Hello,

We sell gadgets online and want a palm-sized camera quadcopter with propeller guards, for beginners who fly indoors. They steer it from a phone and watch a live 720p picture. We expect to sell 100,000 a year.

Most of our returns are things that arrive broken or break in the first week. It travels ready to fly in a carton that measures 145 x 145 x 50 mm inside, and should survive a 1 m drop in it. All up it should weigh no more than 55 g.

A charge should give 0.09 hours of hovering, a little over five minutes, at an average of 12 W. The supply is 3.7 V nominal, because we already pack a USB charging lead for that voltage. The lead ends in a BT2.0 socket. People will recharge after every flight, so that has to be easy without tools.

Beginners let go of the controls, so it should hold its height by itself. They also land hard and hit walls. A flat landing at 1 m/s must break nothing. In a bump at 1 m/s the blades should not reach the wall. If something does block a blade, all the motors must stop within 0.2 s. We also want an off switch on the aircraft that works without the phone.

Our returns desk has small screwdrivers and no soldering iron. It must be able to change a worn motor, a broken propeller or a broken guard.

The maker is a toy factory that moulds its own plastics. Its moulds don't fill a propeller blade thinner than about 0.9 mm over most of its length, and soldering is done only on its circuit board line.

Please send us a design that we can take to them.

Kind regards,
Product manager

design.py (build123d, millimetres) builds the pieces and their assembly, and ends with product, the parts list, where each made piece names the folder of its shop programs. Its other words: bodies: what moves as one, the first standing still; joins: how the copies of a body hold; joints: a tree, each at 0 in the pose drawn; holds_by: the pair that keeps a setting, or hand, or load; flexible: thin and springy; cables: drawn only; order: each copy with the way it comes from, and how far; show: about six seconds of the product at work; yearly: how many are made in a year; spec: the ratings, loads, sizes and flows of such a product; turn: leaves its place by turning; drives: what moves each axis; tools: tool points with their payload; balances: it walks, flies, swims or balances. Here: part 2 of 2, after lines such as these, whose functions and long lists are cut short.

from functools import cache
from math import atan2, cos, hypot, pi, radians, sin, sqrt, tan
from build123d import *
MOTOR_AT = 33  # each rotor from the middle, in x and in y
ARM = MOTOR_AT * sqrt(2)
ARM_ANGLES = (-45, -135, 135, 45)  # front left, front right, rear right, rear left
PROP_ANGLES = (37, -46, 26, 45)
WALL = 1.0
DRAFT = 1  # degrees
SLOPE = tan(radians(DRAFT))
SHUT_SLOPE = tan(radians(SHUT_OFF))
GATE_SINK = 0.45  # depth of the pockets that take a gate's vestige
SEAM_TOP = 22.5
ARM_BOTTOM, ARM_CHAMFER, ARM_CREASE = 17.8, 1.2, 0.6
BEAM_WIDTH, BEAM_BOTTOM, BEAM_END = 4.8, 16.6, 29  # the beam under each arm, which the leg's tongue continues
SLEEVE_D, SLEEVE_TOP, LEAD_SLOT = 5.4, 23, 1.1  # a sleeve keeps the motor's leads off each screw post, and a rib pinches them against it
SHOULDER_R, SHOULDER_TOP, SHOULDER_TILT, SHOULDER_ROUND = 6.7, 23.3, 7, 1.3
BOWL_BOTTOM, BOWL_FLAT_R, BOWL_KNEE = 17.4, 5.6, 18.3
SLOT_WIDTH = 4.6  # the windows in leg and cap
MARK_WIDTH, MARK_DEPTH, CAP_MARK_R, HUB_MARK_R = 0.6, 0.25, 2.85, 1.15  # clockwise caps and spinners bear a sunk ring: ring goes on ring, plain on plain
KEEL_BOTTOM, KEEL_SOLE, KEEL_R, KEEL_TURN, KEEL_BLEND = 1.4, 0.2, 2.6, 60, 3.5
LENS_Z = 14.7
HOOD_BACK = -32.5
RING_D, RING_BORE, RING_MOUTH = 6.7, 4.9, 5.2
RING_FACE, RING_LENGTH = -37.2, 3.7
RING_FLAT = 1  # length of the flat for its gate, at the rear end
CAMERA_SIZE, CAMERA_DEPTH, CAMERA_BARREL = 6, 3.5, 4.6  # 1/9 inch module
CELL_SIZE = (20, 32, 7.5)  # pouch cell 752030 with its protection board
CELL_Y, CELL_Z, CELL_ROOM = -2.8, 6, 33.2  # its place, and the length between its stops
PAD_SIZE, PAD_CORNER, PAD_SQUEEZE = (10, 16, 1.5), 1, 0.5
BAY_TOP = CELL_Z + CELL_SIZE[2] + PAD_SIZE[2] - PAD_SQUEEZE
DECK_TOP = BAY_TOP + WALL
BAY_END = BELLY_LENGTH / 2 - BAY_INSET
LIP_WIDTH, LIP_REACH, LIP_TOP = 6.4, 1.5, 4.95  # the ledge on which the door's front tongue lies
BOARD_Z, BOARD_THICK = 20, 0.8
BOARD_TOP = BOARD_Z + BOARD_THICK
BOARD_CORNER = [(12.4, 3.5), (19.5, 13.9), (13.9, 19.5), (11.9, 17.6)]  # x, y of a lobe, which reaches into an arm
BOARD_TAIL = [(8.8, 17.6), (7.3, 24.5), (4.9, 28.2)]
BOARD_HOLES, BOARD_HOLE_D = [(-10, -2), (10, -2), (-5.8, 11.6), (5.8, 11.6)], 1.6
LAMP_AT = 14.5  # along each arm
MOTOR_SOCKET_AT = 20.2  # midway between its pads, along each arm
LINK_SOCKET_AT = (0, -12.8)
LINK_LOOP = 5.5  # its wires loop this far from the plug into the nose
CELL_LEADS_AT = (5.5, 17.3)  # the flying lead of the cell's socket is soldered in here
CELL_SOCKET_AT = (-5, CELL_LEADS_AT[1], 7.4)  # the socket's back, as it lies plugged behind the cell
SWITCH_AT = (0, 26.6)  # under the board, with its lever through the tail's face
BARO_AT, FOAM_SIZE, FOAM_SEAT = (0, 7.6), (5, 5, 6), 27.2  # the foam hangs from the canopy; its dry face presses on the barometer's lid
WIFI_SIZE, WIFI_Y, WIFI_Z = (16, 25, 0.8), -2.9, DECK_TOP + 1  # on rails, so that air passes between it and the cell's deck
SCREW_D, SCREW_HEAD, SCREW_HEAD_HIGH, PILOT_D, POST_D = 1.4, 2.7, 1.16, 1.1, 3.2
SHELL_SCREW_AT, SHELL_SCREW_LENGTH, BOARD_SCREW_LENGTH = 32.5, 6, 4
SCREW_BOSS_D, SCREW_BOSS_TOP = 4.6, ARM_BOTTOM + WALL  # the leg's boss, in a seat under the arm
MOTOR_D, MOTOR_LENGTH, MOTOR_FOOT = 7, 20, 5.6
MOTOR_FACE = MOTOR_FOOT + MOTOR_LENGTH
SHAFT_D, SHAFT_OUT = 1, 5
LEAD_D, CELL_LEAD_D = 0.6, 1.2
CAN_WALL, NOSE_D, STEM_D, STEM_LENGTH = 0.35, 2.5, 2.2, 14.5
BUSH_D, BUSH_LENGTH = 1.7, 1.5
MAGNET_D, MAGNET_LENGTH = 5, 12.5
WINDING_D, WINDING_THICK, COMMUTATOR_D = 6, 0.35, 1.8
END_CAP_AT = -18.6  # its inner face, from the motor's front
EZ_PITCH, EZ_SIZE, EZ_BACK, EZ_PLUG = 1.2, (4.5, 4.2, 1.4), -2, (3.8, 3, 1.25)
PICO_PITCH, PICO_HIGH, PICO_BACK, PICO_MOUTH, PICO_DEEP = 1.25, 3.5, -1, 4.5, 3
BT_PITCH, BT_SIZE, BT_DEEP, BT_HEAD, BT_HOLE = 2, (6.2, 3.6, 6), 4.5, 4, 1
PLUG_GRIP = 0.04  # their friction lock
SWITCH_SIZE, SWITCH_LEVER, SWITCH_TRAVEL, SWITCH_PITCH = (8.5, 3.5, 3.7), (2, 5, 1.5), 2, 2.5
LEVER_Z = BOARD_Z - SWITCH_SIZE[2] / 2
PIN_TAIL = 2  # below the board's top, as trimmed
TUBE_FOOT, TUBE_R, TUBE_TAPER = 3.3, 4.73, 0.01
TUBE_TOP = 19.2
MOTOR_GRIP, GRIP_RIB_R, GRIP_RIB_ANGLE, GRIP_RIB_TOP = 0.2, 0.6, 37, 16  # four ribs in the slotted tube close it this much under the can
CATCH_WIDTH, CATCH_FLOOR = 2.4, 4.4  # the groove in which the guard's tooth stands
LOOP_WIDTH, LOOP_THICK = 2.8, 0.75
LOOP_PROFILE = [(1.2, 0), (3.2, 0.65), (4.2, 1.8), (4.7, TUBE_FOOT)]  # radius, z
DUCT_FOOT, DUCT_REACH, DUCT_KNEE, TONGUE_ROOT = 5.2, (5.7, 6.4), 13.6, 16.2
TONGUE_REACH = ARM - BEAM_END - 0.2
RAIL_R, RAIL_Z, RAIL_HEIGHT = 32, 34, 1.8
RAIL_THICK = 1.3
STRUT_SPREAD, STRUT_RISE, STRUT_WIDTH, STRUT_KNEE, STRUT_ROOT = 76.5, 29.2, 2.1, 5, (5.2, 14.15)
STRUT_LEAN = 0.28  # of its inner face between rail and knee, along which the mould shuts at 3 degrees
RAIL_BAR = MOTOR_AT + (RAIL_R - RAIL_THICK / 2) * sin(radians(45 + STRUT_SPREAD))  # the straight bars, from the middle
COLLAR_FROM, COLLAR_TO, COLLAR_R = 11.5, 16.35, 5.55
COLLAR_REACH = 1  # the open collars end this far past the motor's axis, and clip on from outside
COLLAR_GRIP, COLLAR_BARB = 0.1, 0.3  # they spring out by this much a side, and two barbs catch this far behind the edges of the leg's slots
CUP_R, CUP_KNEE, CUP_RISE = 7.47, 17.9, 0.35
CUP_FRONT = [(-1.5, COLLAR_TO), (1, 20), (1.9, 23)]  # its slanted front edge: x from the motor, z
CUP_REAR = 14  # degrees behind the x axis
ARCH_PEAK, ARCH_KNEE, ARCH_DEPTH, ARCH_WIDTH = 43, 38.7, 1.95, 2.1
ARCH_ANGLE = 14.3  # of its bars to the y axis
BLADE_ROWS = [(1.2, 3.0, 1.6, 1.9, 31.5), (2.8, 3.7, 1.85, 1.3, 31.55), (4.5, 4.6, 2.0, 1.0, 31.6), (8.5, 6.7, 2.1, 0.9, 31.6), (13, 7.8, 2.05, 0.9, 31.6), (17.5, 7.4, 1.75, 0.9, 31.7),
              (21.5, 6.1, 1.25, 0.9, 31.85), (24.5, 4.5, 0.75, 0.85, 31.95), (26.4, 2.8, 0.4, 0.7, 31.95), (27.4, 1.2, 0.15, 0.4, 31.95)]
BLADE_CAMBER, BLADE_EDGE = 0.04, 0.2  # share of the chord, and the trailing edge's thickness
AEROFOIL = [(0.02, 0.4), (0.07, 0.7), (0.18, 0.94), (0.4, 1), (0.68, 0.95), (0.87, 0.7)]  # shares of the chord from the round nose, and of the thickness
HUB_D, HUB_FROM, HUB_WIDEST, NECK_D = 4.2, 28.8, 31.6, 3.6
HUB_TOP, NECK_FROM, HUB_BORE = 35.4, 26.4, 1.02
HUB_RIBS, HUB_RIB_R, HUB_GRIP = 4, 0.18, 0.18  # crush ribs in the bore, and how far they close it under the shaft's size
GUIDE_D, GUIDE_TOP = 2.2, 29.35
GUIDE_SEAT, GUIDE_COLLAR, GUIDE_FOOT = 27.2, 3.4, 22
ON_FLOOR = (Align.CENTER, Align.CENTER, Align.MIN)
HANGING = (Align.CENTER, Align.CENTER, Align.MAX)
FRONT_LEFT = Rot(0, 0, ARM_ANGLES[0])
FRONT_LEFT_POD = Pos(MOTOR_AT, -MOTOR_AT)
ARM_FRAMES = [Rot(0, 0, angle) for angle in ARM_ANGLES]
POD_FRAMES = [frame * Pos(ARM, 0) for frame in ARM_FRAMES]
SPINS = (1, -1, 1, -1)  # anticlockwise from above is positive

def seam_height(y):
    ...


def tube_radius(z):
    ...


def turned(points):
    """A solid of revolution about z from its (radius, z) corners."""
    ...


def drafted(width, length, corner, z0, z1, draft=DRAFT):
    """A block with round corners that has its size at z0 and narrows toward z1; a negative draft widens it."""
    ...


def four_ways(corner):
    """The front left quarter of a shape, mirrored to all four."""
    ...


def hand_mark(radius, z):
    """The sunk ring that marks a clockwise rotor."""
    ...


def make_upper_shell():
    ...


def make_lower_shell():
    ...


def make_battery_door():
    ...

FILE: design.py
def leg_skin():
    reach = TONGUE_REACH
    with BuildPart() as duct:
        with BuildSketch(Plane.XZ):
            with BuildLine():
                Polyline((0, TUBE_FOOT + 0.3), (-TUBE_R + 1.2, TUBE_FOOT + 0.3), (-DUCT_REACH[0] + 0.7, DUCT_FOOT - 0.2), (-DUCT_REACH[0], DUCT_FOOT + 0.7), (-DUCT_REACH[1], DUCT_KNEE))
                knee = RadiusArc((-DUCT_REACH[1], DUCT_KNEE), (-DUCT_REACH[1] - 2.8, TONGUE_ROOT), -2.9)
                Polyline(knee @ 1, (-reach, BEAM_BOTTOM), (-reach, ARM_BOTTOM), (0, ARM_BOTTOM), (0, TUBE_FOOT + 0.3))
            make_face()
        extrude(amount=BEAM_WIDTH, both=True)
        add(drafted(3 * reach, BEAM_WIDTH, 0.5, ARM_BOTTOM, TUBE_FOOT, 0.6), mode=Mode.INTERSECT)
        chamfer([e for e in duct.edges() if abs(e.center().Y) > 1 and DUCT_FOOT + 1 < e.center().Z < BEAM_BOTTOM and e.center().X < -1], 0.45)
    with BuildPart() as leg:
        with BuildSketch(Plane.XZ):  # loop foot
            with BuildLine():
                dome = Spline(*LOOP_PROFILE, tangents=[(1, 0.05), (0.15, 1)])
                Polyline(dome @ 1, (0, TUBE_FOOT), (0, 0), dome @ 0)
            make_face()
        revolve(axis=Axis.Z)
        add(drafted(3 * TUBE_R, LOOP_WIDTH, 0.5, TUBE_FOOT, -1), mode=Mode.INTERSECT)
        add(turned([(0, TUBE_FOOT), (TUBE_R, TUBE_FOOT), (tube_radius(TUBE_TOP), TUBE_TOP - 0.3), (tube_radius(TUBE_TOP) - 0.3, TUBE_TOP), (0, TUBE_TOP)]))
        add(duct.part)
        with Locations((SHELL_SCREW_AT - ARM, 0, ARM_BOTTOM)):
            Cone(SCREW_BOSS_D / 2, SCREW_BOSS_D / 2 - 0.08, SCREW_BOSS_TOP - ARM_BOTTOM, align=ON_FLOOR)
    return leg.part


def leg_slots():
    return drafted(SLOT_WIDTH - 0.1, 3 * TUBE_R, 0.1, MOTOR_FOOT, TUBE_TOP, -0.5)


def leg_room():
    """The motor's ribbed seat, the two slots, the way for the leads, the inside of the loop and the groove for the guard's tooth."""
    bore, reach = MOTOR_D / 2 + 0.02, (MOTOR_D - MOTOR_GRIP) / 2 + GRIP_RIB_R
    with BuildPart() as seat:
        add(turned([(0, MOTOR_FOOT), (bore, MOTOR_FOOT), (bore + 0.13, TUBE_TOP - 0.3), (bore + 0.35, TUBE_TOP), (0, TUBE_TOP)]))
        with GridLocations(2 * reach * cos(radians(GRIP_RIB_ANGLE)), 2 * reach * sin(radians(GRIP_RIB_ANGLE)), 2, 2):
            add(turned([(0, MOTOR_FOOT), (GRIP_RIB_R, MOTOR_FOOT), (GRIP_RIB_R, GRIP_RIB_TOP), (GRIP_RIB_R / 3, GRIP_RIB_TOP + 1.5), (0, GRIP_RIB_TOP + 1.5)]), mode=Mode.SUBTRACT)
    with BuildPart() as way:
        with BuildSketch(Plane.XZ):
            with BuildLine():
                loop = EllipticalCenterArc((0, TUBE_FOOT), MOTOR_D / 2, TUBE_FOOT - LOOP_THICK, start_angle=180, arc_size=180)
                Polyline(loop @ 1, (MOTOR_D / 2 + 0.15, TUBE_TOP), (-DUCT_REACH[1] + 0.8, TUBE_TOP), (-DUCT_REACH[0] + 1.1, DUCT_FOOT + 0.5), (-MOTOR_D / 2 - 0.35, TUBE_FOOT + 1), loop @ 0)
            make_face()
        extrude(amount=LOOP_WIDTH, both=True)
        add(drafted(3 * TUBE_R, LOOP_WIDTH, 0.1, TUBE_FOOT, TUBE_TOP, -0.5) + Pos(0, 0, TUBE_FOOT) * Box(3 * TUBE_R, LOOP_WIDTH, TUBE_FOOT, align=HANGING), mode=Mode.INTERSECT)
    with BuildPart() as groove:  # its sides lean for the mould's shut-off
        foot = COLLAR_FROM - 0.15
        for rise in (0, TUBE_TOP - foot):
            with BuildSketch(Plane.XY.offset(foot + rise)), Locations((CATCH_FLOOR - 0.6 * SLOPE * rise, 0)):
                RectangleRounded(1 + 1.5 * SHUT_SLOPE * rise, CATCH_WIDTH + 2 * SHUT_SLOPE * rise, 0.15, align=(Align.MIN, Align.CENTER))
        loft()
    with BuildPart() as room:
        add([leg_slots(), seat.part, way.part, groove.part])
    return room.part


def leg_screw_hole():
    with BuildPart() as hole:
        with Locations((SHELL_SCREW_AT - ARM, 0)):
            add(turned([(0, TONGUE_ROOT), (SCREW_HEAD / 2 + 0.15, TONGUE_ROOT), (SCREW_HEAD / 2 + 0.12, ARM_BOTTOM), (BOARD_HOLE_D / 2, ARM_BOTTOM), (BOARD_HOLE_D / 2, SCREW_BOSS_TOP), (0, SCREW_BOSS_TOP)]))
    return hole.part


def make_leg():
    with BuildPart() as leg:
        add(leg_skin())
        add(leg_room(), mode=Mode.SUBTRACT)
        add(leg_screw_hole(), mode=Mode.SUBTRACT)
    return leg.part


def strut_line(shift=0):
    """The struts' middle line, from the collar up to the rail, as (radius, z) corners; shift moves it toward the motor."""
    rise, radius = radians(STRUT_RISE), RAIL_R - RAIL_THICK / 2 - shift
    root = STRUT_ROOT[1] + shift / cos(rise)
    knee = radius - (STRUT_LEAN if shift > 0 else 0.1)
    return [(STRUT_ROOT[0], root), (knee, root + (knee - STRUT_ROOT[0]) * tan(rise)), (radius, RAIL_Z)]


def strut_slabs():
    """The two upright slabs in which the front left pod's struts lie; they widen a little above the knee, for draft."""
    half, knee = STRUT_WIDTH / 2, RAIL_Z - STRUT_KNEE - 3
    side = [(half, COLLAR_FROM), (half, knee), (half + 0.12, RAIL_Z + RAIL_HEIGHT + 1)]
    with BuildPart() as slabs:
        for way in (-1, 1):
            with BuildSketch(Plane.YZ.rotated((0, 0, ARM_ANGLES[0] + way * STRUT_SPREAD)).offset(TUBE_R)):
                Polygon(*side, *[(-y, z) for y, z in side[::-1]], align=None)
            extrude(amount=RAIL_R)
    return slabs.part


def cup_bounds():
    """What the front left cup may fill: the outer side of its pod, clear of both struts and of the arm."""
    with BuildPart() as bounds:
        with BuildSketch(Plane.XZ):
            Polygon((CUP_FRONT[0][0], COLLAR_FROM), (2 * CUP_R, COLLAR_FROM), (2 * CUP_R, CUP_FRONT[-1][1]), *CUP_FRONT[::-1], align=None)
        extrude(amount=2 * CUP_R, both=True)
        split(bisect_by=Plane((0, 0, COLLAR_TO), z_dir=(sin(radians(CUP_REAR)), -cos(radians(CUP_REAR)), -3 * SLOPE)))
        with Locations(Pos(0, 0, seam_height(MOTOR_AT) + CUP_RISE) * Rot(SHOULDER_TILT, 0, 0)):
            Box(6 * CUP_R, 6 * CUP_R, CUP_R, align=ON_FLOOR, mode=Mode.SUBTRACT)
    return bounds.part


def arch_line(drop=0):
    """The arch's top seen from the side, or its underside, as (y, z) corners."""
    if drop:
        return [(0, ARCH_PEAK - drop), (-RAIL_BAR + RAIL_THICK / 2 + 0.45, ARCH_KNEE - drop), (-RAIL_BAR + RAIL_THICK / 2, RAIL_Z + RAIL_HEIGHT - 0.4)]
    return [(0, ARCH_PEAK), (-RAIL_BAR + 0.4, ARCH_KNEE), (-RAIL_BAR - RAIL_THICK / 2, RAIL_Z + RAIL_HEIGHT)]


def arch_cross():
    """The arch seen from above."""
    with BuildSketch() as cross:
        for angle in (-ARCH_ANGLE, ARCH_ANGLE):
            Rectangle(ARCH_WIDTH, 4 * MOTOR_AT, rotation=angle)
        fillet([v for v in cross.vertices() if abs(v.X) < 0.01], 0.6)
        fillet([v for v in cross.vertices() if abs(v.Y) < 0.01], 10)
    return cross.sketch


def guard_arch():
    with BuildPart() as arch:
        with BuildSketch(Plane.YZ):
            with BuildLine():
                FilletPolyline(*arch_line(), radius=4)
                FilletPolyline(*arch_line(ARCH_DEPTH), radius=1.2)
                Polyline(arch_line()[-1], (arch_line()[-1][0], arch_line(ARCH_DEPTH)[-1][1]), arch_line(ARCH_DEPTH)[-1])
                Line(arch_line()[0], arch_line(ARCH_DEPTH)[0])
            make_face()
            mirror(about=Plane.YZ)
        extrude(amount=MOTOR_AT, both=True)
        extrude(arch_cross(), amount=ARCH_PEAK + 1, mode=Mode.INTERSECT)
    return arch.part


def make_guard():
    inner, outer = strut_line(RAIL_THICK / 2), strut_line(-RAIL_THICK / 2)
    with BuildPart() as struts:
        with BuildSketch(Plane.XZ):
            with BuildLine():
                FilletPolyline(*inner, radius=STRUT_KNEE - RAIL_THICK / 2)
                FilletPolyline(*outer, radius=STRUT_KNEE + RAIL_THICK / 2)
                Line(inner[0], outer[0])
                Polyline(inner[-1], (inner[-1][0], RAIL_Z + RAIL_HEIGHT), (outer[-1][0], RAIL_Z + RAIL_HEIGHT), outer[-1])
            make_face()
        revolve(axis=Axis.Z)
        add(strut_slabs(), mode=Mode.INTERSECT)
    seat = [(tube_radius(z) - COLLAR_GRIP, z) for z in (COLLAR_TO - 0.25, COLLAR_FROM)]
    edge = (SLOT_WIDTH / 2, sqrt(tube_radius(COLLAR_FROM) ** 2 - (SLOT_WIDTH / 2) ** 2))  # of the leg's slot
    with BuildPart() as barbs:  # ramped toward the collar's mouth, and at 45 degrees behind, so that a firm pull on the cup frees them
        with BuildSketch(Plane.XY.offset(COLLAR_FROM)):
            tip = edge[1] - COLLAR_BARB
            Polygon((-0.2, TUBE_R + 0.15), (edge[0] - 0.6, tip), (edge[0] - COLLAR_BARB, tip), (edge[0] + 0.2, edge[1] + 0.2), (1.2, TUBE_R + 0.35), align=None)
        extrude(amount=STRUT_ROOT[1] - COLLAR_FROM)
        mirror(about=Plane.XZ)
    with BuildPart() as cup:
        add(turned([(seat[0][0] + 0.1, COLLAR_TO), (COLLAR_R + 0.03, COLLAR_TO), (CUP_R - 0.03, CUP_KNEE), (CUP_R + 0.03, SEAM_TOP), (SHOULDER_R + 0.08, SEAM_TOP), (SHOULDER_R + 0.02, BOWL_KNEE), (BOWL_FLAT_R, BOWL_BOTTOM),
                    (seat[0][0] + 0.1, BOWL_BOTTOM - 0.5)]))
        add(cup_bounds(), mode=Mode.INTERSECT)
    with BuildPart() as corner:
        add(turned([*seat, (COLLAR_R - 0.03, COLLAR_FROM), (COLLAR_R + 0.03, COLLAR_TO), (seat[0][0] + 0.1, COLLAR_TO)]))
        with Locations(FRONT_LEFT * Pos(-COLLAR_R - COLLAR_REACH, 0)):
            add(drafted(2 * COLLAR_R, 3 * COLLAR_R, 0.1, COLLAR_FROM, COLLAR_TO + 1, -DRAFT), mode=Mode.SUBTRACT)
        add(FRONT_LEFT * barbs.part)
        with BuildSketch(Plane.XZ.rotated((0, 0, ARM_ANGLES[0]))):  # a tooth that enters the leg's groove with the collar and stands on its end
            tip, root = CATCH_FLOOR + 0.02 - COLLAR_GRIP, TUBE_R + 0.2
            Polygon((tip, COLLAR_FROM), (root, COLLAR_FROM), (root, COLLAR_FROM + 2.4), (tip, COLLAR_FROM + 0.9), align=None)
        extrude(amount=CATCH_WIDTH / 2 - 0.25, both=True)
        add(cup.part)
        add(struts.part)
    with BuildPart() as guard:
        with BuildSketch(Plane.XY.offset(RAIL_Z)):  # rail: four arcs and four straight bars
            for inset, mode in ((0, Mode.ADD), (RAIL_THICK, Mode.SUBTRACT)):
                with GridLocations(2 * MOTOR_AT, 2 * MOTOR_AT, 2, 2):
                    Circle(RAIL_R - inset, mode=mode)
                for angle in (0, 90):
                    Rectangle(2 * MOTOR_AT, 2 * (RAIL_BAR + RAIL_THICK / 2 - inset), rotation=angle, mode=mode)
        extrude(amount=RAIL_HEIGHT)
        add(four_ways(FRONT_LEFT_POD * corner.part))
        add(guard_arch())
    return guard.part


def blade_point(row, share, lift=0):
    """A point of a blade's section as (y, z): this share of the chord behind the nose, and this far over the camber line. It turns anticlockwise."""
    _, chord, rise, _, z = row
    return (chord * (0.5 - share), z + rise * (0.5 - share) + 4 * BLADE_CAMBER * chord * share * (1 - share) + lift)


@cache
def make_propeller_ccw():
    with BuildPart() as blade:
        for row in BLADE_ROWS:
            with BuildSketch(Plane.YZ.offset(row[0])):
                with BuildLine():
                    top, under = ([*(blade_point(row, share, side * thick * row[3] / 2) for share, thick in AEROFOIL), blade_point(row, 1, side * BLADE_EDGE / 2)] for side in (1, -1))
                    roots = [sqrt(share) for share, _ in AEROFOIL] + [1]
                    add(Edge.make_spline([*top[::-1], blade_point(row, 0), *under], parameters=[*(1 - root for root in roots[::-1]), 1, *(1 + root for root in roots)]))
                    Line(under[-1], top[-1])
                make_face()
        loft()
    shaft_end = MOTOR_FACE + SHAFT_OUT
    with BuildPart() as propeller:
        with BuildSketch(Plane.XZ):
            with BuildLine():
                side = Polyline((0, shaft_end), (HUB_BORE / 2, shaft_end), (HUB_BORE / 2, NECK_FROM + 0.3), (HUB_BORE / 2 + 0.25, NECK_FROM), (NECK_D / 2 - 0.04, NECK_FROM), (NECK_D / 2, HUB_FROM), (HUB_D / 2 - 0.05, HUB_FROM),
                                (HUB_D / 2, HUB_WIDEST), (HUB_D / 2 - 0.1, HUB_TOP - HUB_D / 2 + 0.3))
                TangentArc(side @ 1, (0.5, HUB_TOP), tangent=side % 1)
                Polyline((0.5, HUB_TOP), (0, HUB_TOP), side @ 0)
            make_face()
        revolve(axis=Axis.Z.reverse())
        with Locations((0, 0, NECK_FROM + 0.35)), PolarLocations((SHAFT_D - HUB_GRIP) / 2 + HUB_RIB_R, HUB_RIBS):
            add(turned([(0, 0), (HUB_RIB_R / 2, 0), (HUB_RIB_R, 0.4), (HUB_RIB_R, shaft_end - NECK_FROM), (0, shaft_end - NECK_FROM)]))
        with PolarLocations(0, 2):
            add(blade.part)
    return propeller.part


def make_propeller_cw():
    with BuildPart() as propeller:
        add(mirror(make_propeller_ccw(), about=Plane.XZ, mode=Mode.PRIVATE))
        add(hand_mark(HUB_MARK_R, HUB_TOP - 0.2), mode=Mode.SUBTRACT)
    return propeller.part


def make_lens_ring():
    with BuildPart() as ring:
        add(turned([(RING_BORE / 2, 0), (RING_D / 2 - 0.25, 0), (RING_D / 2, 0.3), (RING_D / 2, RING_LENGTH - 0.15), (RING_D / 2 - 0.15, RING_LENGTH), (RING_MOUTH / 2, RING_LENGTH), (RING_BORE / 2, RING_LENGTH - 0.4)]))
        with Locations((RING_D / 2, 0)):
            Box(2 * GATE_SINK, RING_D, RING_FLAT, align=ON_FLOOR, mode=Mode.SUBTRACT)
    return ring.part


def make_light_guide():
    with BuildPart() as guide:
        add(turned([(0, GUIDE_FOOT), (GUIDE_D / 2 - 0.08, GUIDE_FOOT), (GUIDE_D / 2, GUIDE_SEAT - WALL), (GUIDE_COLLAR / 2, GUIDE_SEAT - WALL), (GUIDE_COLLAR / 2 - 0.03, GUIDE_SEAT), (GUIDE_D / 2, GUIDE_SEAT),
                    (GUIDE_D / 2, GUIDE_TOP - 0.25), (GUIDE_D / 2 - 0.25, GUIDE_TOP), (0, GUIDE_TOP)]))
    return guide.part


def board_outline():
    left = [(x, -y) for x, y in BOARD_CORNER[::-1]] + BOARD_CORNER + BOARD_TAIL
    with BuildSketch() as outline:
        with BuildLine():
            FilletPolyline(*left, *[(-x, y) for x, y in left[::-1]], radius=1, close=True)
        make_face()
    return outline.sketch


def pin_row(ways, pitch):
    return [(k - (ways - 1) / 2) * pitch for k in range(ways)]


def make_flight_board():
    with BuildPart() as board:
        with BuildSketch():
            add(board_outline())
            with Locations(*BOARD_HOLES):
                Circle(BOARD_HOLE_D / 2, mode=Mode.SUBTRACT)
            with Locations(*[Pos(LINK_SOCKET_AT) * Pos(x, 0) for x in pin_row(4, PICO_PITCH)]):
                Circle(0.25, mode=Mode.SUBTRACT)
            with Locations(*[Pos(CELL_LEADS_AT) * Pos(0, y) for y in pin_row(2, BT_PITCH)]):
                Circle(BT_HOLE / 2, mode=Mode.SUBTRACT)
            with Locations(*[Pos(SWITCH_AT) * Pos(x, 0) for x in pin_row(3, SWITCH_PITCH)]):
                Circle(0.45, mode=Mode.SUBTRACT)
        extrude(amount=BOARD_THICK)
    return board.part


def pad(size):
    with BuildPart() as foam:
        with BuildSketch():
            RectangleRounded(size[0], size[1], PAD_CORNER)
        extrude(amount=size[2])
    return foam.part


def make_barometer_foam():
    return pad(FOAM_SIZE)


def make_cell_pad():
    return pad(PAD_SIZE)


def make_motor_can():
    with BuildPart() as can:  # drawn steel, with the stem that carries bushes and magnet
        add(turned([(MOTOR_D / 2 - CAN_WALL, -MOTOR_LENGTH), (MOTOR_D / 2, -MOTOR_LENGTH), (MOTOR_D / 2, 0), (NOSE_D / 2, 0), (NOSE_D / 2, 0.5), (BUSH_D / 2, 0.5), (BUSH_D / 2, -STEM_LENGTH), (STEM_D / 2, -STEM_LENGTH),
                    (STEM_D / 2, -0.5), (MOTOR_D / 2 - CAN_WALL, -0.5)]))
        fillet(can.edges().filter_by(GeomType.CIRCLE).filter_by(lambda e: e.radius > MOTOR_D / 2 - 0.01).sort_by(Axis.Z)[-1], 0.4)
    return can.part


def tube(outer, inner, length):
    with BuildPart() as sleeve:
        Cylinder(outer / 2, length, align=ON_FLOOR)
        Cylinder(inner / 2, length, align=ON_FLOOR, mode=Mode.SUBTRACT)
    return sleeve.part


def make_motor_bush():
    return tube(BUSH_D, SHAFT_D + 0.04, BUSH_LENGTH)


def make_motor_magnet():
    return tube(MAGNET_D, STEM_D, MAGNET_LENGTH)


def make_motor_end_cap():
    with BuildPart() as cap:
        with Locations((0, 0, END_CAP_AT)):
            Cylinder(MOTOR_D / 2 - CAN_WALL, 1, align=HANGING)
            with PolarLocations(COMMUTATOR_D / 2 + 0.07, 2):  # two brushes on their posts
                with Locations((0, 0.7, 1.1)):
                    Box(0.1, 2.6, 0.7)
                with Locations((0.2, 2.1, 0)):
                    Box(0.9, 0.8, 1.6, align=ON_FLOOR)
    return cap.part


def make_motor_shaft():
    with BuildPart() as shaft:
        with Locations((0, 0, END_CAP_AT)):
            Cylinder(SHAFT_D / 2, SHAFT_OUT - END_CAP_AT, align=ON_FLOOR)
        chamfer(shaft.edges().filter_by(GeomType.CIRCLE), 0.1)
    return shaft.part


def make_motor_winding():
    floor = -STEM_LENGTH - 0.3
    with BuildPart() as winding:  # a cup of copper wire on the commutator's disc
        add(turned([(SHAFT_D / 2, END_CAP_AT + 0.3), (COMMUTATOR_D / 2, END_CAP_AT + 0.3), (COMMUTATOR_D / 2, floor - 0.8), (WINDING_D / 2, floor - 0.8), (WINDING_D / 2, -1.2), (WINDING_D / 2 - WINDING_THICK, -1.2),
                    (WINDING_D / 2 - WINDING_THICK, floor), (SHAFT_D / 2, floor)]))
    return winding.part


def pico_socket(ways):
    """Right-angle header: its pins stand on x = 0, its mouth looks along +x."""
    width = (ways - 1) * PICO_PITCH + 3
    with BuildPart() as socket:
        with Locations(((PICO_BACK + PICO_MOUTH) / 2, 0, PICO_HIGH / 2)):
            Box(PICO_MOUTH - PICO_BACK, width, PICO_HIGH)
        with Locations((PICO_MOUTH - PICO_DEEP / 2, 0, PICO_HIGH / 2)):
            Box(PICO_DEEP, width - 1, PICO_HIGH - 1, mode=Mode.SUBTRACT)
            with Locations((0, 0, PICO_HIGH / 2)):  # keyway
                Box(PICO_DEEP, 1, 1.2, mode=Mode.SUBTRACT)
        with Locations(*[(0, y) for y in pin_row(ways, PICO_PITCH)]):
            Box(0.32, 0.32, PIN_TAIL, align=HANGING)
    return socket.part


def pico_plug(ways):
    width = (ways - 1) * PICO_PITCH + 3
    with BuildPart() as plug:
        with Locations((PICO_MOUTH - PICO_DEEP / 2, 0, PICO_HIGH / 2)):
            Box(PICO_DEEP, width - 1 + PLUG_GRIP, PICO_HIGH - 1)
            with Locations((0, 0, PICO_HIGH / 2 - 0.4)):  # key
                Box(PICO_DEEP, 0.9, 0.6)
        with Locations((PICO_MOUTH + 0.5, 0, PICO_HIGH / 2)):
            Box(1, width, PICO_HIGH - 0.3)
    return plug.part


def make_motor_socket():
    length, width, height = EZ_SIZE
    with BuildPart() as socket:  # a tray that takes its plug from above; the leads leave along +x
        with Locations((EZ_BACK + length / 2, 0)):
            Box(length, width, height, align=ON_FLOOR)
        with Locations((EZ_BACK + length - EZ_PLUG[0] / 2, 0, 0.3)):
            Box(*EZ_PLUG, align=ON_FLOOR, mode=Mode.SUBTRACT)
            with Locations((0, EZ_PLUG[1] / 2)):  # keyway
                Box(1.1, 0.6, height, align=ON_FLOOR, mode=Mode.SUBTRACT)
    return socket.part


def make_motor_plug():
    length, width, height = EZ_PLUG
    with BuildPart() as plug:
        with Locations((EZ_BACK + EZ_SIZE[0] - length / 2, 0, 0.3)):
            Box(length, width + PLUG_GRIP, height, align=ON_FLOOR)
            with Locations((0, width / 2)):  # key
                Box(1, 0.5, height, align=ON_FLOOR)
    return plug.part


def make_link_socket():
    return pico_socket(4)


def make_link_plug():
    return pico_plug(4)


def make_cell_socket():
    width, depth, height = BT_SIZE
    with BuildPart() as socket:
        Box(width, depth, height, align=ON_FLOOR)
        with Locations((0, 0, height)):
            Box(width - 1, depth - 1, BT_DEEP, align=HANGING, mode=Mode.SUBTRACT)
            with Locations((0, depth / 2)):  # keyway
                Box(1.2, 1.2, BT_DEEP, align=HANGING, mode=Mode.SUBTRACT)
    return socket.part


def make_cell_plug():
    width, depth, height = BT_SIZE
    with BuildPart() as plug:
        with Locations((0, 0, height)):
            Box(width - 1 + PLUG_GRIP, depth - 1, BT_DEEP, align=HANGING)
            Box(width - 0.1, depth, BT_HEAD, align=ON_FLOOR)
            with Locations((0, depth / 2 - 0.4)):  # key
                Box(1.1, 0.6, BT_DEEP, align=HANGING)
    return plug.part

def make_switch_body():
    length, depth, height = SWITCH_SIZE
    with BuildPart() as body:  # its lever lies level with the board and points to -y
        with Locations((0, 0, height / 2)):
            Box(length - 0.4, depth, height - 0.4)
            with Locations((0, -0.4)):
                Box(length, depth - 0.8, height)
            with Locations((0, -depth / 2)):
                Box(SWITCH_LEVER[0] + SWITCH_TRAVEL, 2, SWITCH_LEVER[2] + 0.2, mode=Mode.SUBTRACT)
        with Locations(*[(x, 0) for x in pin_row(3, SWITCH_PITCH)]):
            Box(0.6, 0.4, PIN_TAIL, align=HANGING)
    return body.part


def make_switch_lever():
    width, length, thick = SWITCH_LEVER
    with BuildPart() as lever:
        with Locations((-SWITCH_TRAVEL / 2, 0.95 - SWITCH_SIZE[1] / 2, SWITCH_SIZE[2] / 2)):
            Box(width, length + 0.95, thick, align=(Align.CENTER, Align.MAX, Align.CENTER))
    return lever.part


def make_cell():
    with BuildPart() as cell:
        Box(*CELL_SIZE, align=ON_FLOOR)
        fillet(cell.edges().filter_by(Axis.Y), 1.5)
        fillet([edge for face in cell.faces().filter_by(Axis.Y) for edge in face.edges()], 0.7)
    return cell.part


def make_camera():
    front = HOOD_BACK - RING_FACE - 0.5
    with BuildPart() as camera:  # it looks along +z
        Box(CAMERA_SIZE, CAMERA_SIZE, CAMERA_DEPTH, align=HANGING)
        with BuildSketch(Plane.XZ):
            with BuildLine():
                barrel = Polyline((0, front - 0.2), (0, 0), (CAMERA_BARREL / 2, 0), (CAMERA_BARREL / 2, front), (1.9, front), (1.8, front - 0.3), (1.35, front - 0.3), (1.3, front - 0.7))
                TangentArc(barrel @ 0, barrel @ 1, tangent=(1, 0))
            make_face()
        revolve(axis=Axis.Z)
    return camera.part


def make_wifi_module():
    width, length, thick = WIFI_SIZE
    with BuildPart() as module:
        with BuildSketch():
            RectangleRounded(width, length, 1)
        extrude(amount=thick)
        with Locations((0, 3, thick)):  # screening can over radio and encoder
            Box(width - 3, length - 10, 1.5, align=ON_FLOOR)
        with Locations((0, -length / 2 + 1.5, thick)):  # socket for the camera's flex
            Box(6, 3, 1, align=ON_FLOOR)
    return module.part


def screw(length):
    with BuildPart() as tapping:
        add(turned([(0, -length), (0.15, -length), (SCREW_D / 2, 1.1 - length), (SCREW_D / 2, 0), (SCREW_HEAD / 2, 0), (SCREW_HEAD / 2, 0.65), (0.95, SCREW_HEAD_HIGH), (0, SCREW_HEAD_HIGH)]))
        with Locations((0, 0, SCREW_HEAD_HIGH)):
            for angle in (0, 90):
                Box(1.5, 0.35, 0.7, rotation=(0, 0, angle), align=HANGING, mode=Mode.SUBTRACT)
    return tapping.part


def make_shell_screw():
    return screw(SHELL_SCREW_LENGTH)


def make_board_screw():
    return screw(BOARD_SCREW_LENGTH)


ROTOR_PLACES = [(MOTOR_AT, -MOTOR_AT), (-MOTOR_AT, -MOTOR_AT), (-MOTOR_AT, MOTOR_AT), (MOTOR_AT, MOTOR_AT)]
PROP_FRAMES = [Location((x, y, 0), (0, 0, angle)) for (x, y), angle in zip(ROTOR_PLACES, PROP_ANGLES)]
MOTOR_FRAMES = [frame * Pos(0, 0, MOTOR_FACE) for frame in POD_FRAMES]
SOCKET_FRAMES = [frame * Pos(MOTOR_SOCKET_AT, 0, BOARD_TOP) for frame in ARM_FRAMES]
LINK_FRAME = Location((*LINK_SOCKET_AT, BOARD_TOP), (0, 0, -90))
CELL_SOCKET_FRAME = Plane(CELL_SOCKET_AT, x_dir=(0, 1, 0), z_dir=(1, 0, 0)).location
SWITCH_FRAME = Location((*SWITCH_AT, BOARD_Z), (180, 0, 0))

if __name__ == "__main__":
    leg, guide, ccw, cw = make_leg(), make_light_guide(), make_propeller_ccw(), make_propeller_cw()
    can, bush, magnet, end_cap, shaft, winding = make_motor_can(), make_motor_bush(), make_motor_magnet(), make_motor_end_cap(), make_motor_shaft(), make_motor_winding()
    motor_socket, motor_plug, shell_screw, board_screw = make_motor_socket(), make_motor_plug(), make_shell_screw(), make_board_screw()
    assembly = Compound(children=[
        Location() * make_lower_shell(),  # Lower shell-1
        Location() * make_upper_shell(),  # Upper shell-1
        Location() * make_guard(),  # Guard-1
        Location() * make_battery_door(),  # Battery door-1
        *[frame * leg for frame in POD_FRAMES],  # Leg
        PROP_FRAMES[0] * ccw,  # Front propeller CCW-1
        PROP_FRAMES[1] * cw,  # Front propeller CW-1
        PROP_FRAMES[2] * ccw,  # Rear propeller CCW-1
        PROP_FRAMES[3] * cw,  # Rear propeller CW-1
        *[frame * can for frame in MOTOR_FRAMES],  # Motor can
        *[frame * Pos(0, 0, z) * bush for z in (0.5 - BUSH_LENGTH, -STEM_LENGTH) for frame in MOTOR_FRAMES],  # Motor bush
        *[frame * Pos(0, 0, -STEM_LENGTH) * magnet for frame in MOTOR_FRAMES],  # Motor magnet
        *[frame * end_cap for frame in MOTOR_FRAMES],  # Motor end cap
        *[frame * shaft for frame in MOTOR_FRAMES],  # Motor shaft
        *[frame * winding for frame in MOTOR_FRAMES],  # Motor winding
        Location((0, RING_FACE + RING_LENGTH, LENS_Z), (90, 0, 0)) * make_lens_ring(),  # Lens ring-1
        Location((0, HOOD_BACK, LENS_Z), (90, 0, 0)) * make_camera(),  # Camera-1
        Location((0, WIFI_Y, WIFI_Z)) * make_wifi_module(),  # Wi-Fi module-1
        Location((0, 0, BOARD_Z)) * make_flight_board(),  # Flight board-1
        Location((*BARO_AT, FOAM_SEAT), (180, 0, 0)) * make_barometer_foam(),  # Barometer foam-1
        SWITCH_FRAME * make_switch_body(),  # Switch body-1
        SWITCH_FRAME * make_switch_lever(),  # Switch lever-1
        *[frame * motor_socket for frame in SOCKET_FRAMES],  # Motor socket
        *[frame * motor_plug for frame in SOCKET_FRAMES],  # Motor plug
        LINK_FRAME * make_link_socket(),  # Link socket-1
        LINK_FRAME * make_link_plug(),  # Link plug-1
        CELL_SOCKET_FRAME * make_cell_socket(),  # Cell socket-1
        CELL_SOCKET_FRAME * make_cell_plug(),  # Cell plug-1
        Location((0, CELL_Y, CELL_Z)) * make_cell(),  # Cell-1
        Location((0, CELL_Y, BAY_TOP - PAD_SIZE[2])) * make_cell_pad(),  # Cell pad-1
        *[frame * Pos(LAMP_AT, 0) * guide for frame in ARM_FRAMES],  # Light guide
        *[Location((x, y, BOARD_TOP)) * board_screw for x, y in BOARD_HOLES],  # Board screw
        *[frame * Location((SHELL_SCREW_AT, 0, ARM_BOTTOM), (180, 0, 0)) * shell_screw for frame in ARM_FRAMES],  # Shell screw
    ])

ROTORS = ("front left", "front right", "rear right", "rear left")
PROPELLERS = ("Front propeller CCW-1", "Front propeller CW-1", "Rear propeller CCW-1", "Rear propeller CW-1")
FOUR = (1, 2, 3, 4)
UP, DOWN = [0, 0, 1], [0, 0, -1]
MOTOR = "brushed coreless drone motor 720, 3.7 V 1.4 A, shaft 1, in pairs: 1 and 3 anticlockwise (leads white +, black -), 2 and 4 clockwise (red +, blue -)"
SWITCH = "miniature slide switch SPDT, 8.5 x 3.7, 2 mm travel, lever 5, right angle, 0.5 A, pins trimmed"
LIME, BLACK = "#b4d42a plastic", "#1c1c1e plastic"


def cable(d, finish, way, frame=Location()):
    """A lead through (point, direction) pairs that are given in a frame."""
    turn = Rot(*frame.orientation)
    return {"d": d, "finish": finish, "through": [["frame", list((frame * Pos(at)).position), list((turn * Pos(heading)).position)] for at, heading in way]}


def motor_lead(side, hand):
    """Down from the end cap, round under the can, up the leg's duct, through the slot beside the screw post's sleeve and into the plug. hand: the side of the arm on which that slot lies."""
    plug = (MOTOR_SOCKET_AT + EZ_BACK + EZ_SIZE[0], side * EZ_PITCH / 2, BOARD_TOP + 0.3 + EZ_PLUG[2] / 2)
    slot = (SHELL_SCREW_AT, hand * (SLEEVE_D + LEAD_SLOT) / 2 + side * LEAD_SLOT / 4, SCREW_BOSS_TOP + WALL + LEAD_D)
    return [((ARM + 0.3, side * 0.9, MOTOR_FOOT + 0.4), DOWN), ((ARM - 1.8, side * 0.7, MOTOR_FOOT - 1.75), (-1, 0, 0)), ((ARM - 3.9, side * 0.5, MOTOR_FOOT + 0.4), UP), ((ARM - 4.2, side * 0.5, ARM_BOTTOM), UP),
            ((ARM - 7.2, hand * 0.8 + side * 0.45, slot[2]), (-1, hand * 0.45, 0.05)), (slot, (-1, 0, 0)), (plug, (-1, 0, 0))]


def link_wire(x):
    """From the link plug, 21 mm in a loop that lets the plug be drawn out, and back under the flight board to the Wi-Fi module's pads."""
    y, z = LINK_SOCKET_AT[1] - PICO_MOUTH - 1, BOARD_TOP + PICO_HIGH / 2
    return [((x, y, z), (0, -1, 0)), ((x, y - LINK_LOOP + 2.3, z), (0, -1, 0)), ((x + 1.5, y - LINK_LOOP, z - 1.7), (0.9, 0, -1)), ((x + 3.2, y - LINK_LOOP + 2.3, z - 3.4), (0.2, 1, 0)),
            ((x + 5.2, y + 2.5, z - 3.5), (0.2, 1, -0.1)), ((x + 5.4, y + 6.5, WIFI_Z + WIFI_SIZE[2]), (0, 1, -0.6))]


def cell_lead(side):
    """From the cell's rear end, 18 mm in a loop to its plug."""
    (x, y, z), bend = CELL_SOCKET_AT, 3 * CELL_LEAD_D
    x, y = x + BT_SIZE[2] + BT_HEAD, y + side * BT_PITCH / 2
    return [((-1 - 1.5 * side, CELL_Y + CELL_SIZE[1] / 2, CELL_Z + 6), (0.5, 1, 0.2)), ((x, y, z + 2 * bend), (1, 0, 0)), ((x + bend, y, z + bend), DOWN), ((x, y, z), (-1, 0, 0))]


def flying_lead(side):
    """From the board, 26 mm in a loop to the cell's socket: with the door off, the socket hangs 10 mm clear of the belly, where both halves are pinched."""
    (x, y, z), bend = CELL_SOCKET_AT, 4.3
    y += side * BT_PITCH / 2
    return [((CELL_LEADS_AT[0], y, BOARD_Z), DOWN), ((CELL_LEADS_AT[0] - 4, y, z + 2 * bend), (-1, 0, 0)), ((x, y, z + 2 * bend), (-1, 0, 0)), ((x - bend, y, z + bend), DOWN), ((x, y, z), (1, 0, 0))]


product = {
    "name": "Mini camera quadcopter with propeller guard",
    "yearly": 100000,
    "pieces": {
        "Lower shell": {"folder": "lower_shell", "material": "ABS", "finish": BLACK},
        "Upper shell": {"folder": "upper_shell", "material": "ABS", "finish": "#d6d6d8 plastic"},
        "Guard": {"folder": "guard", "material": "PA6", "finish": BLACK, "flexible": True},  # rail and struts are 1.3 thick and spring; the 2 mm arch is stiffer
        "Battery door": {"folder": "battery_door", "material": "ABS", "finish": BLACK},
        "Leg": {"folder": "leg", "material": "PA6", "finish": BLACK},
        "Front propeller CCW": {"folder": "propeller_ccw", "material": "PP", "finish": LIME},
        "Front propeller CW": {"folder": "propeller_cw", "material": "PP", "finish": LIME},
        "Rear propeller CCW": {"folder": "propeller_ccw", "material": "PP", "finish": BLACK},
        "Rear propeller CW": {"folder": "propeller_cw", "material": "PP", "finish": BLACK},
        "Lens ring": {"folder": "lens_ring", "material": "ABS", "finish": LIME},
        "Light guide": {"folder": "light_guide", "material": "acrylic", "finish": "#3cc85a plastic"},
        "Flight board": {"folder": "flight_board", "material": "FR4", "finish": "green"},
        "Barometer foam": {"folder": "barometer_foam", "material": "foam", "finish": "dark grey foam"},
        "Cell pad": {"folder": "cell_pad", "material": "foam", "finish": "dark grey foam"},
        "Motor can": {"bought": MOTOR, "material": "steel, nickel plated", "finish": "nickel", "grams": 1.2},
        "Motor bush": {"bought": MOTOR, "material": "sintered bronze", "finish": "bronze", "grams": 0.02},
        "Motor magnet": {"bought": MOTOR, "material": "neodymium magnet", "finish": "steel", "grams": 1.45},
        "Motor end cap": {"bought": MOTOR, "material": "PBT", "finish": "beige plastic", "grams": 0.06},
        "Motor shaft": {"bought": MOTOR, "material": "stainless steel", "finish": "steel", "grams": 0.15},
        "Motor winding": {"bought": MOTOR, "material": "copper", "finish": "copper", "grams": 0.6},
        "Camera": {"bought": "camera module 720p, 1/9 inch, fixed focus, 6 x 6, with flex", "material": "plastic", "finish": "black plastic", "grams": 0.4},
        "Wi-Fi module": {"bought": "Wi-Fi video module 2.4 GHz, 720p, 3.7 V 1 W, 16 x 25, with wire antenna", "material": "circuit board", "finish": "#1f4f9a plastic", "grams": 2.2},
        "Cell": {"bought": "lithium polymer pouch cell 752030, 3.7 V, 300 mAh, 25C, 7.5 x 20 x 32, with leads and a protection board whose own thermistor cuts it off at 60 C", "material": "foil pouch, lithium polymer", "finish": "silver foil", "grams": 8.5},
        "Switch body": {"bought": SWITCH, "material": "zinc steel", "finish": "zinc steel", "grams": 0.24},
        "Switch lever": {"bought": SWITCH, "material": "pom", "finish": "black plastic", "grams": 0.04},
        "Motor socket": {"bought": "Pico-EZmate socket 78171, 2 pins, 1.2 pitch, 3 A, surface mount", "material": "LCP, gilded contacts", "finish": "black plastic", "grams": 0.03},
        "Motor plug": {"bought": "Pico-EZmate plug 78172, 2 pins, 3 A, crimped on the motor's leads: plus (white or red) in way 1", "material": "LCP", "finish": "black plastic", "grams": 0.03},
        "Link socket": {"bought": "PicoBlade socket 53048, 4 pins, right angle, 1.25 pitch", "material": "PA66, tinned brass pins", "finish": "ivory plastic", "grams": 0.12},
        "Link plug": {"bought": "PicoBlade plug 51021, 4 pins, crimped on the video link's wires", "material": "PA66", "finish": "ivory plastic", "grams": 0.08},
        "Cell socket": {"bought": "BT2.0 socket, 9 A, 2 banana pins, on a flying lead", "material": "PA66, gilded brass pins", "finish": "ivory plastic", "grams": 0.2},
        "Cell plug": {"bought": "BT2.0 plug, 9 A, 2 pins, soldered on the battery leads", "material": "PA66", "finish": "ivory plastic", "grams": 0.2},
        "Board screw": {"bought": f"TAPPING {SCREW_D}x{BOARD_SCREW_LENGTH}"},
        "Shell screw": {"bought": f"TAPPING {SCREW_D}x{SHELL_SCREW_LENGTH}"},
    },
    "bodies": {
        "frame": ["Lower shell-1"],
        **{f"{rotor} rotor": [propeller, f"Motor shaft-{k}", f"Motor winding-{k}"] for k, rotor, propeller in zip(FOUR, ROTORS, PROPELLERS)},
        "switch lever": ["Switch lever-1"],
    },
    "joins": [
        *[[f"Motor can-{k}", f"Leg-{k}", "press"] for k in FOUR],  # cans and shafts are both gripped by crush ribs
        *[[propeller, f"Motor shaft-{k}", "press"] for k, propeller in zip(FOUR, PROPELLERS)],
        *[["Guard-1", f"Leg-{k}", "clamp"] for k in FOUR],  # each open collar also catches in its leg's slots, and stands on a tooth
        *[[f"Light guide-{k}", "Upper shell-1", "glue"] for k in FOUR],
        *[[f"Motor socket-{k}", "Flight board-1", "solder"] for k in FOUR],
        *[[f"Motor plug-{k}", f"Motor socket-{k}", "press"] for k in FOUR],
        *[[part, "Flight board-1", "solder"] for part in ("Link socket-1", "Switch body-1")],
        ["Link plug-1", "Link socket-1", "press"],
        ["Cell plug-1", "Cell socket-1", "press"],
        ["Lens ring-1", "Lower shell-1", "glue"],
        ["Camera-1", "Lower shell-1", "glue"],
        ["Wi-Fi module-1", "Lower shell-1", "glue"],  # by double-sided tape on its rails, and both foams by their one adhesive face
        ["Barometer foam-1", "Upper shell-1", "glue"],
        ["Cell pad-1", "Lower shell-1", "glue"],
        ["Battery door-1", "Lower shell-1", "snap"],  # a tongue in front and a square barb behind, which the cell's load turns further onto its hooks; 3 N on the thumb pad frees it
    ],
    "joints": [
        *[{"name": rotor, "type": "hinge", "on": "frame", "moves": f"{rotor} rotor", "at": [x, y, MOTOR_FACE], "axis": UP} for rotor, (x, y) in zip(ROTORS, ROTOR_PLACES)],  # each is driven one way only
        {"name": "power", "type": "slide", "on": "frame", "moves": "switch lever", "at": [*SWITCH_AT, LEVER_Z], "axis": [1, 0, 0], "range": [0, SWITCH_TRAVEL], "holds_by": ["Switch lever-1", "Switch body-1"]},
    ],
    # Direct drive: 12 g of thrust each in hover, at about 19,500 rpm and 0.55 mN m; about 21 g at full power, at 26,000 rpm and 1 mN m.
    "drives": [{"joint": rotor, "by": [f"Motor can-{k}", f"Motor shaft-{k}"], "rated": 0.0006, "peak": 0.001, "speed": 30000 * 6, "brake": False} for k, rotor in zip(FOUR, ROTORS)],
    "tools": [{"on": "Camera-1", "at": [0, RING_FACE, LENS_Z], "payload_kg": 0}],
    "balances": True,
    # Rails: VBAT, 3.7 V from the cell by its leads, the BT2.0 pair, the flying lead and J1, about 3 A in hover and 6 A at full power (the cell gives 7.5 A); it returns through the shunt R18.
    #   VSW, 3.7 V and 0.35 A, from VBAT through the power switch SW1, which carries no motor current. +3V0, 30 mA, from VSW through the regulator U4, for controller, sensors and the shunt's amplifier U5.
    #   The cell is unplugged and charged outside the aircraft, from a USB lead with a BT2.0 socket.
    # Motors: 1.4 A each from VBAT by two leads and J2 to J5 (3 A), switched on the low side at 48 kHz by Q1 to Q4 (5 A), with flyback diodes D1 to D4. Red and white leads are plus, on pin 1 of every socket.
    #   A standing rotor would take 3.5 A: the controller ramps the duty at the start, holds the sum under 7 A, and cuts all four within 0.1 s when R18 and U5 show 15% more than the duties account for.
    # Sensors: gyroscope and accelerometer U2 and barometer U3 on the controller's I2C bus; a divider gives it the cell's voltage. No brakes, encoders or fans.
    # Video: VSW, ground and two serial lines by the four link wires and J6 to the Wi-Fi module; the camera hangs on its flex.
    #   Air passes the module from the slots under the arms to those in the canopy. The stream is paused after a minute on the ground, and when U3 over the module reads 55 C.
    # Stop: SW1, in the tail's face 12 mm under the blades, cuts controller and radio, and the gate resistors then hold all four motors off.
    "cables": [
        *[cable(LEAD_D, colour, motor_lead(side, -spin), frame) for frame, spin in zip(ARM_FRAMES, SPINS) for side, colour in zip((-1, 1), ("white pvc", "black pvc") if spin > 0 else ("red pvc", "blue pvc"))],
        *[cable(LEAD_D, colour, link_wire(x)) for x, colour in zip(pin_row(4, PICO_PITCH), ("red pvc", "black pvc", "yellow pvc", "white pvc"))],
        *[cable(CELL_LEAD_D, colour, way(side)) for way in (cell_lead, flying_lead) for side, colour in ((-1, "red silicone"), (1, "black silicone"))],
        cable(0.2, "amber plastic", [((0, HOOD_BACK + CAMERA_DEPTH, LENS_Z + 2.5), (0, 1, 0)), ((0, WIFI_Y - WIFI_SIZE[1] / 2, WIFI_Z + 1.3), (0, 1, 0))]),  # camera flex, 5 wide
        cable(LEAD_D, "grey pvc", [((-6.5, WIFI_Y - 9, WIFI_Z + WIFI_SIZE[2]), (0, -1, 0.6)), ((-6.5, -20, 18.8), (0, -1, 0.1)), ((-5.5, -26, 19.3), (0.3, -1, 0.1)), ((0, -30, 20), (1, 0, 0)), ((5.5, -26, 19.3), (0.3, 1, 0))]),  # quarter-wave antenna, whose far end is free
    ],
    "order": [
        {"put": ["Lower shell-1"]},
        {"put": ["Lens ring-1"], "from": [0, -1, 0], "travel": 8},
        {"put": ["Camera-1"], "path": [[0, 4.5, 0], [0, 0, 15]]},
        {"put": ["Wi-Fi module-1"], "from": UP, "travel": 12},
        {"put": [f"Leg-{k}" for k in FOUR], "from": DOWN, "travel": 10},
        *[{"put": [f"Motor {part}-{k}" for part in ("can", "bush", "magnet", "end cap", "shaft", "winding")] + [f"Motor bush-{k + 4}"], "from": UP, "travel": 22} for k in FOUR],
        {"group": "board", "steps": [
            {"put": ["Flight board-1"]},
            {"put": [*[f"Motor socket-{k}" for k in FOUR], "Link socket-1"], "from": UP, "travel": 6},
            {"put": ["Switch body-1", "Switch lever-1"], "from": DOWN, "travel": 6},
        ]},
        {"put": ["@board"], "from": UP, "travel": 20},
        {"put": [f"Board screw-{k}" for k in FOUR], "from": UP, "travel": 12},
        {"put": [f"Motor plug-{k}" for k in FOUR], "from": UP, "travel": 12},  # and their leads are pressed into the slots beside the sleeves
        {"put": ["Link plug-1"], "path": [[0, -4, 0], [0, 0, 12]]},
        {"group": "top", "steps": [{"put": ["Upper shell-1"]}, {"put": [*[f"Light guide-{k}" for k in FOUR], "Barometer foam-1"], "from": DOWN, "travel": 16}]},
        {"put": ["@top"], "from": UP, "travel": 20},
        {"put": [f"Shell screw-{k}" for k in FOUR], "from": DOWN, "travel": 20},
        {"put": ["Guard-1"], "from": UP, "travel": 40},  # one collar after the other is sprung 6 mm outward by its cup, lowered past its pod, and pressed in on its leg until the barbs catch
        *[{"put": [propeller], "turn": {"at": [x, y, MOTOR_FACE], "axis": UP, "angle": (90 - angle) % 180}, "from": UP, "travel": 20} for propeller, (x, y), angle in zip(PROPELLERS, ROTOR_PLACES, PROP_ANGLES)],
        {"put": ["Cell pad-1"], "from": DOWN, "travel": 15},
        {"group": "pair", "steps": [{"put": ["Cell socket-1"]}, {"put": ["Cell plug-1"], "from": [1, 0, 0], "travel": 8}]},  # plugged outside the bay, on their leads
        {"put": ["Cell-1"], "from": DOWN, "travel": 15},
        {"put": ["@pair"], "from": DOWN, "travel": 15},
        {"put": ["Battery door-1"], "turn": {"at": [0, LIP_REACH - BAY_END, LIP_TOP], "axis": [1, 0, 0], "angle": -7}, "path": [[0, 1.6, 0], [0, 0, -18]]},  # tongue first, then swung shut
    ],
    "show": [
        {"move": {"power": SWITCH_TRAVEL}, "seconds": 0.5},
        {"light": True, "seconds": 0.5},
        {"move": {rotor: spin * 720 for rotor, spin in zip(ROTORS, SPINS)}, "seconds": 1.5},
        {"move": {rotor: spin * 5040 for rotor, spin in zip(ROTORS, SPINS)}, "seconds": 3.5, "steady": True},
    ],
    "spec": {"size": [2 * (MOTOR_AT + RAIL_R), 2 * (MOTOR_AT + RAIL_R), ARCH_PEAK], "grams": 46, "volts": 3.7, "watts": 12, "run_hours": 0.09,
             "loads": [{"on": "Lower shell-1", "newtons": 24, "way": DOWN, "at": [0, 0, DECK_TOP]},  # a landing at 1 m/s, for a few milliseconds: the body on the arms,
                       {"on": "Battery door-1", "newtons": 11, "way": DOWN, "at": [0, CELL_Y, KEEL_BOTTOM + WALL]}]},  # and the cell on the door
}
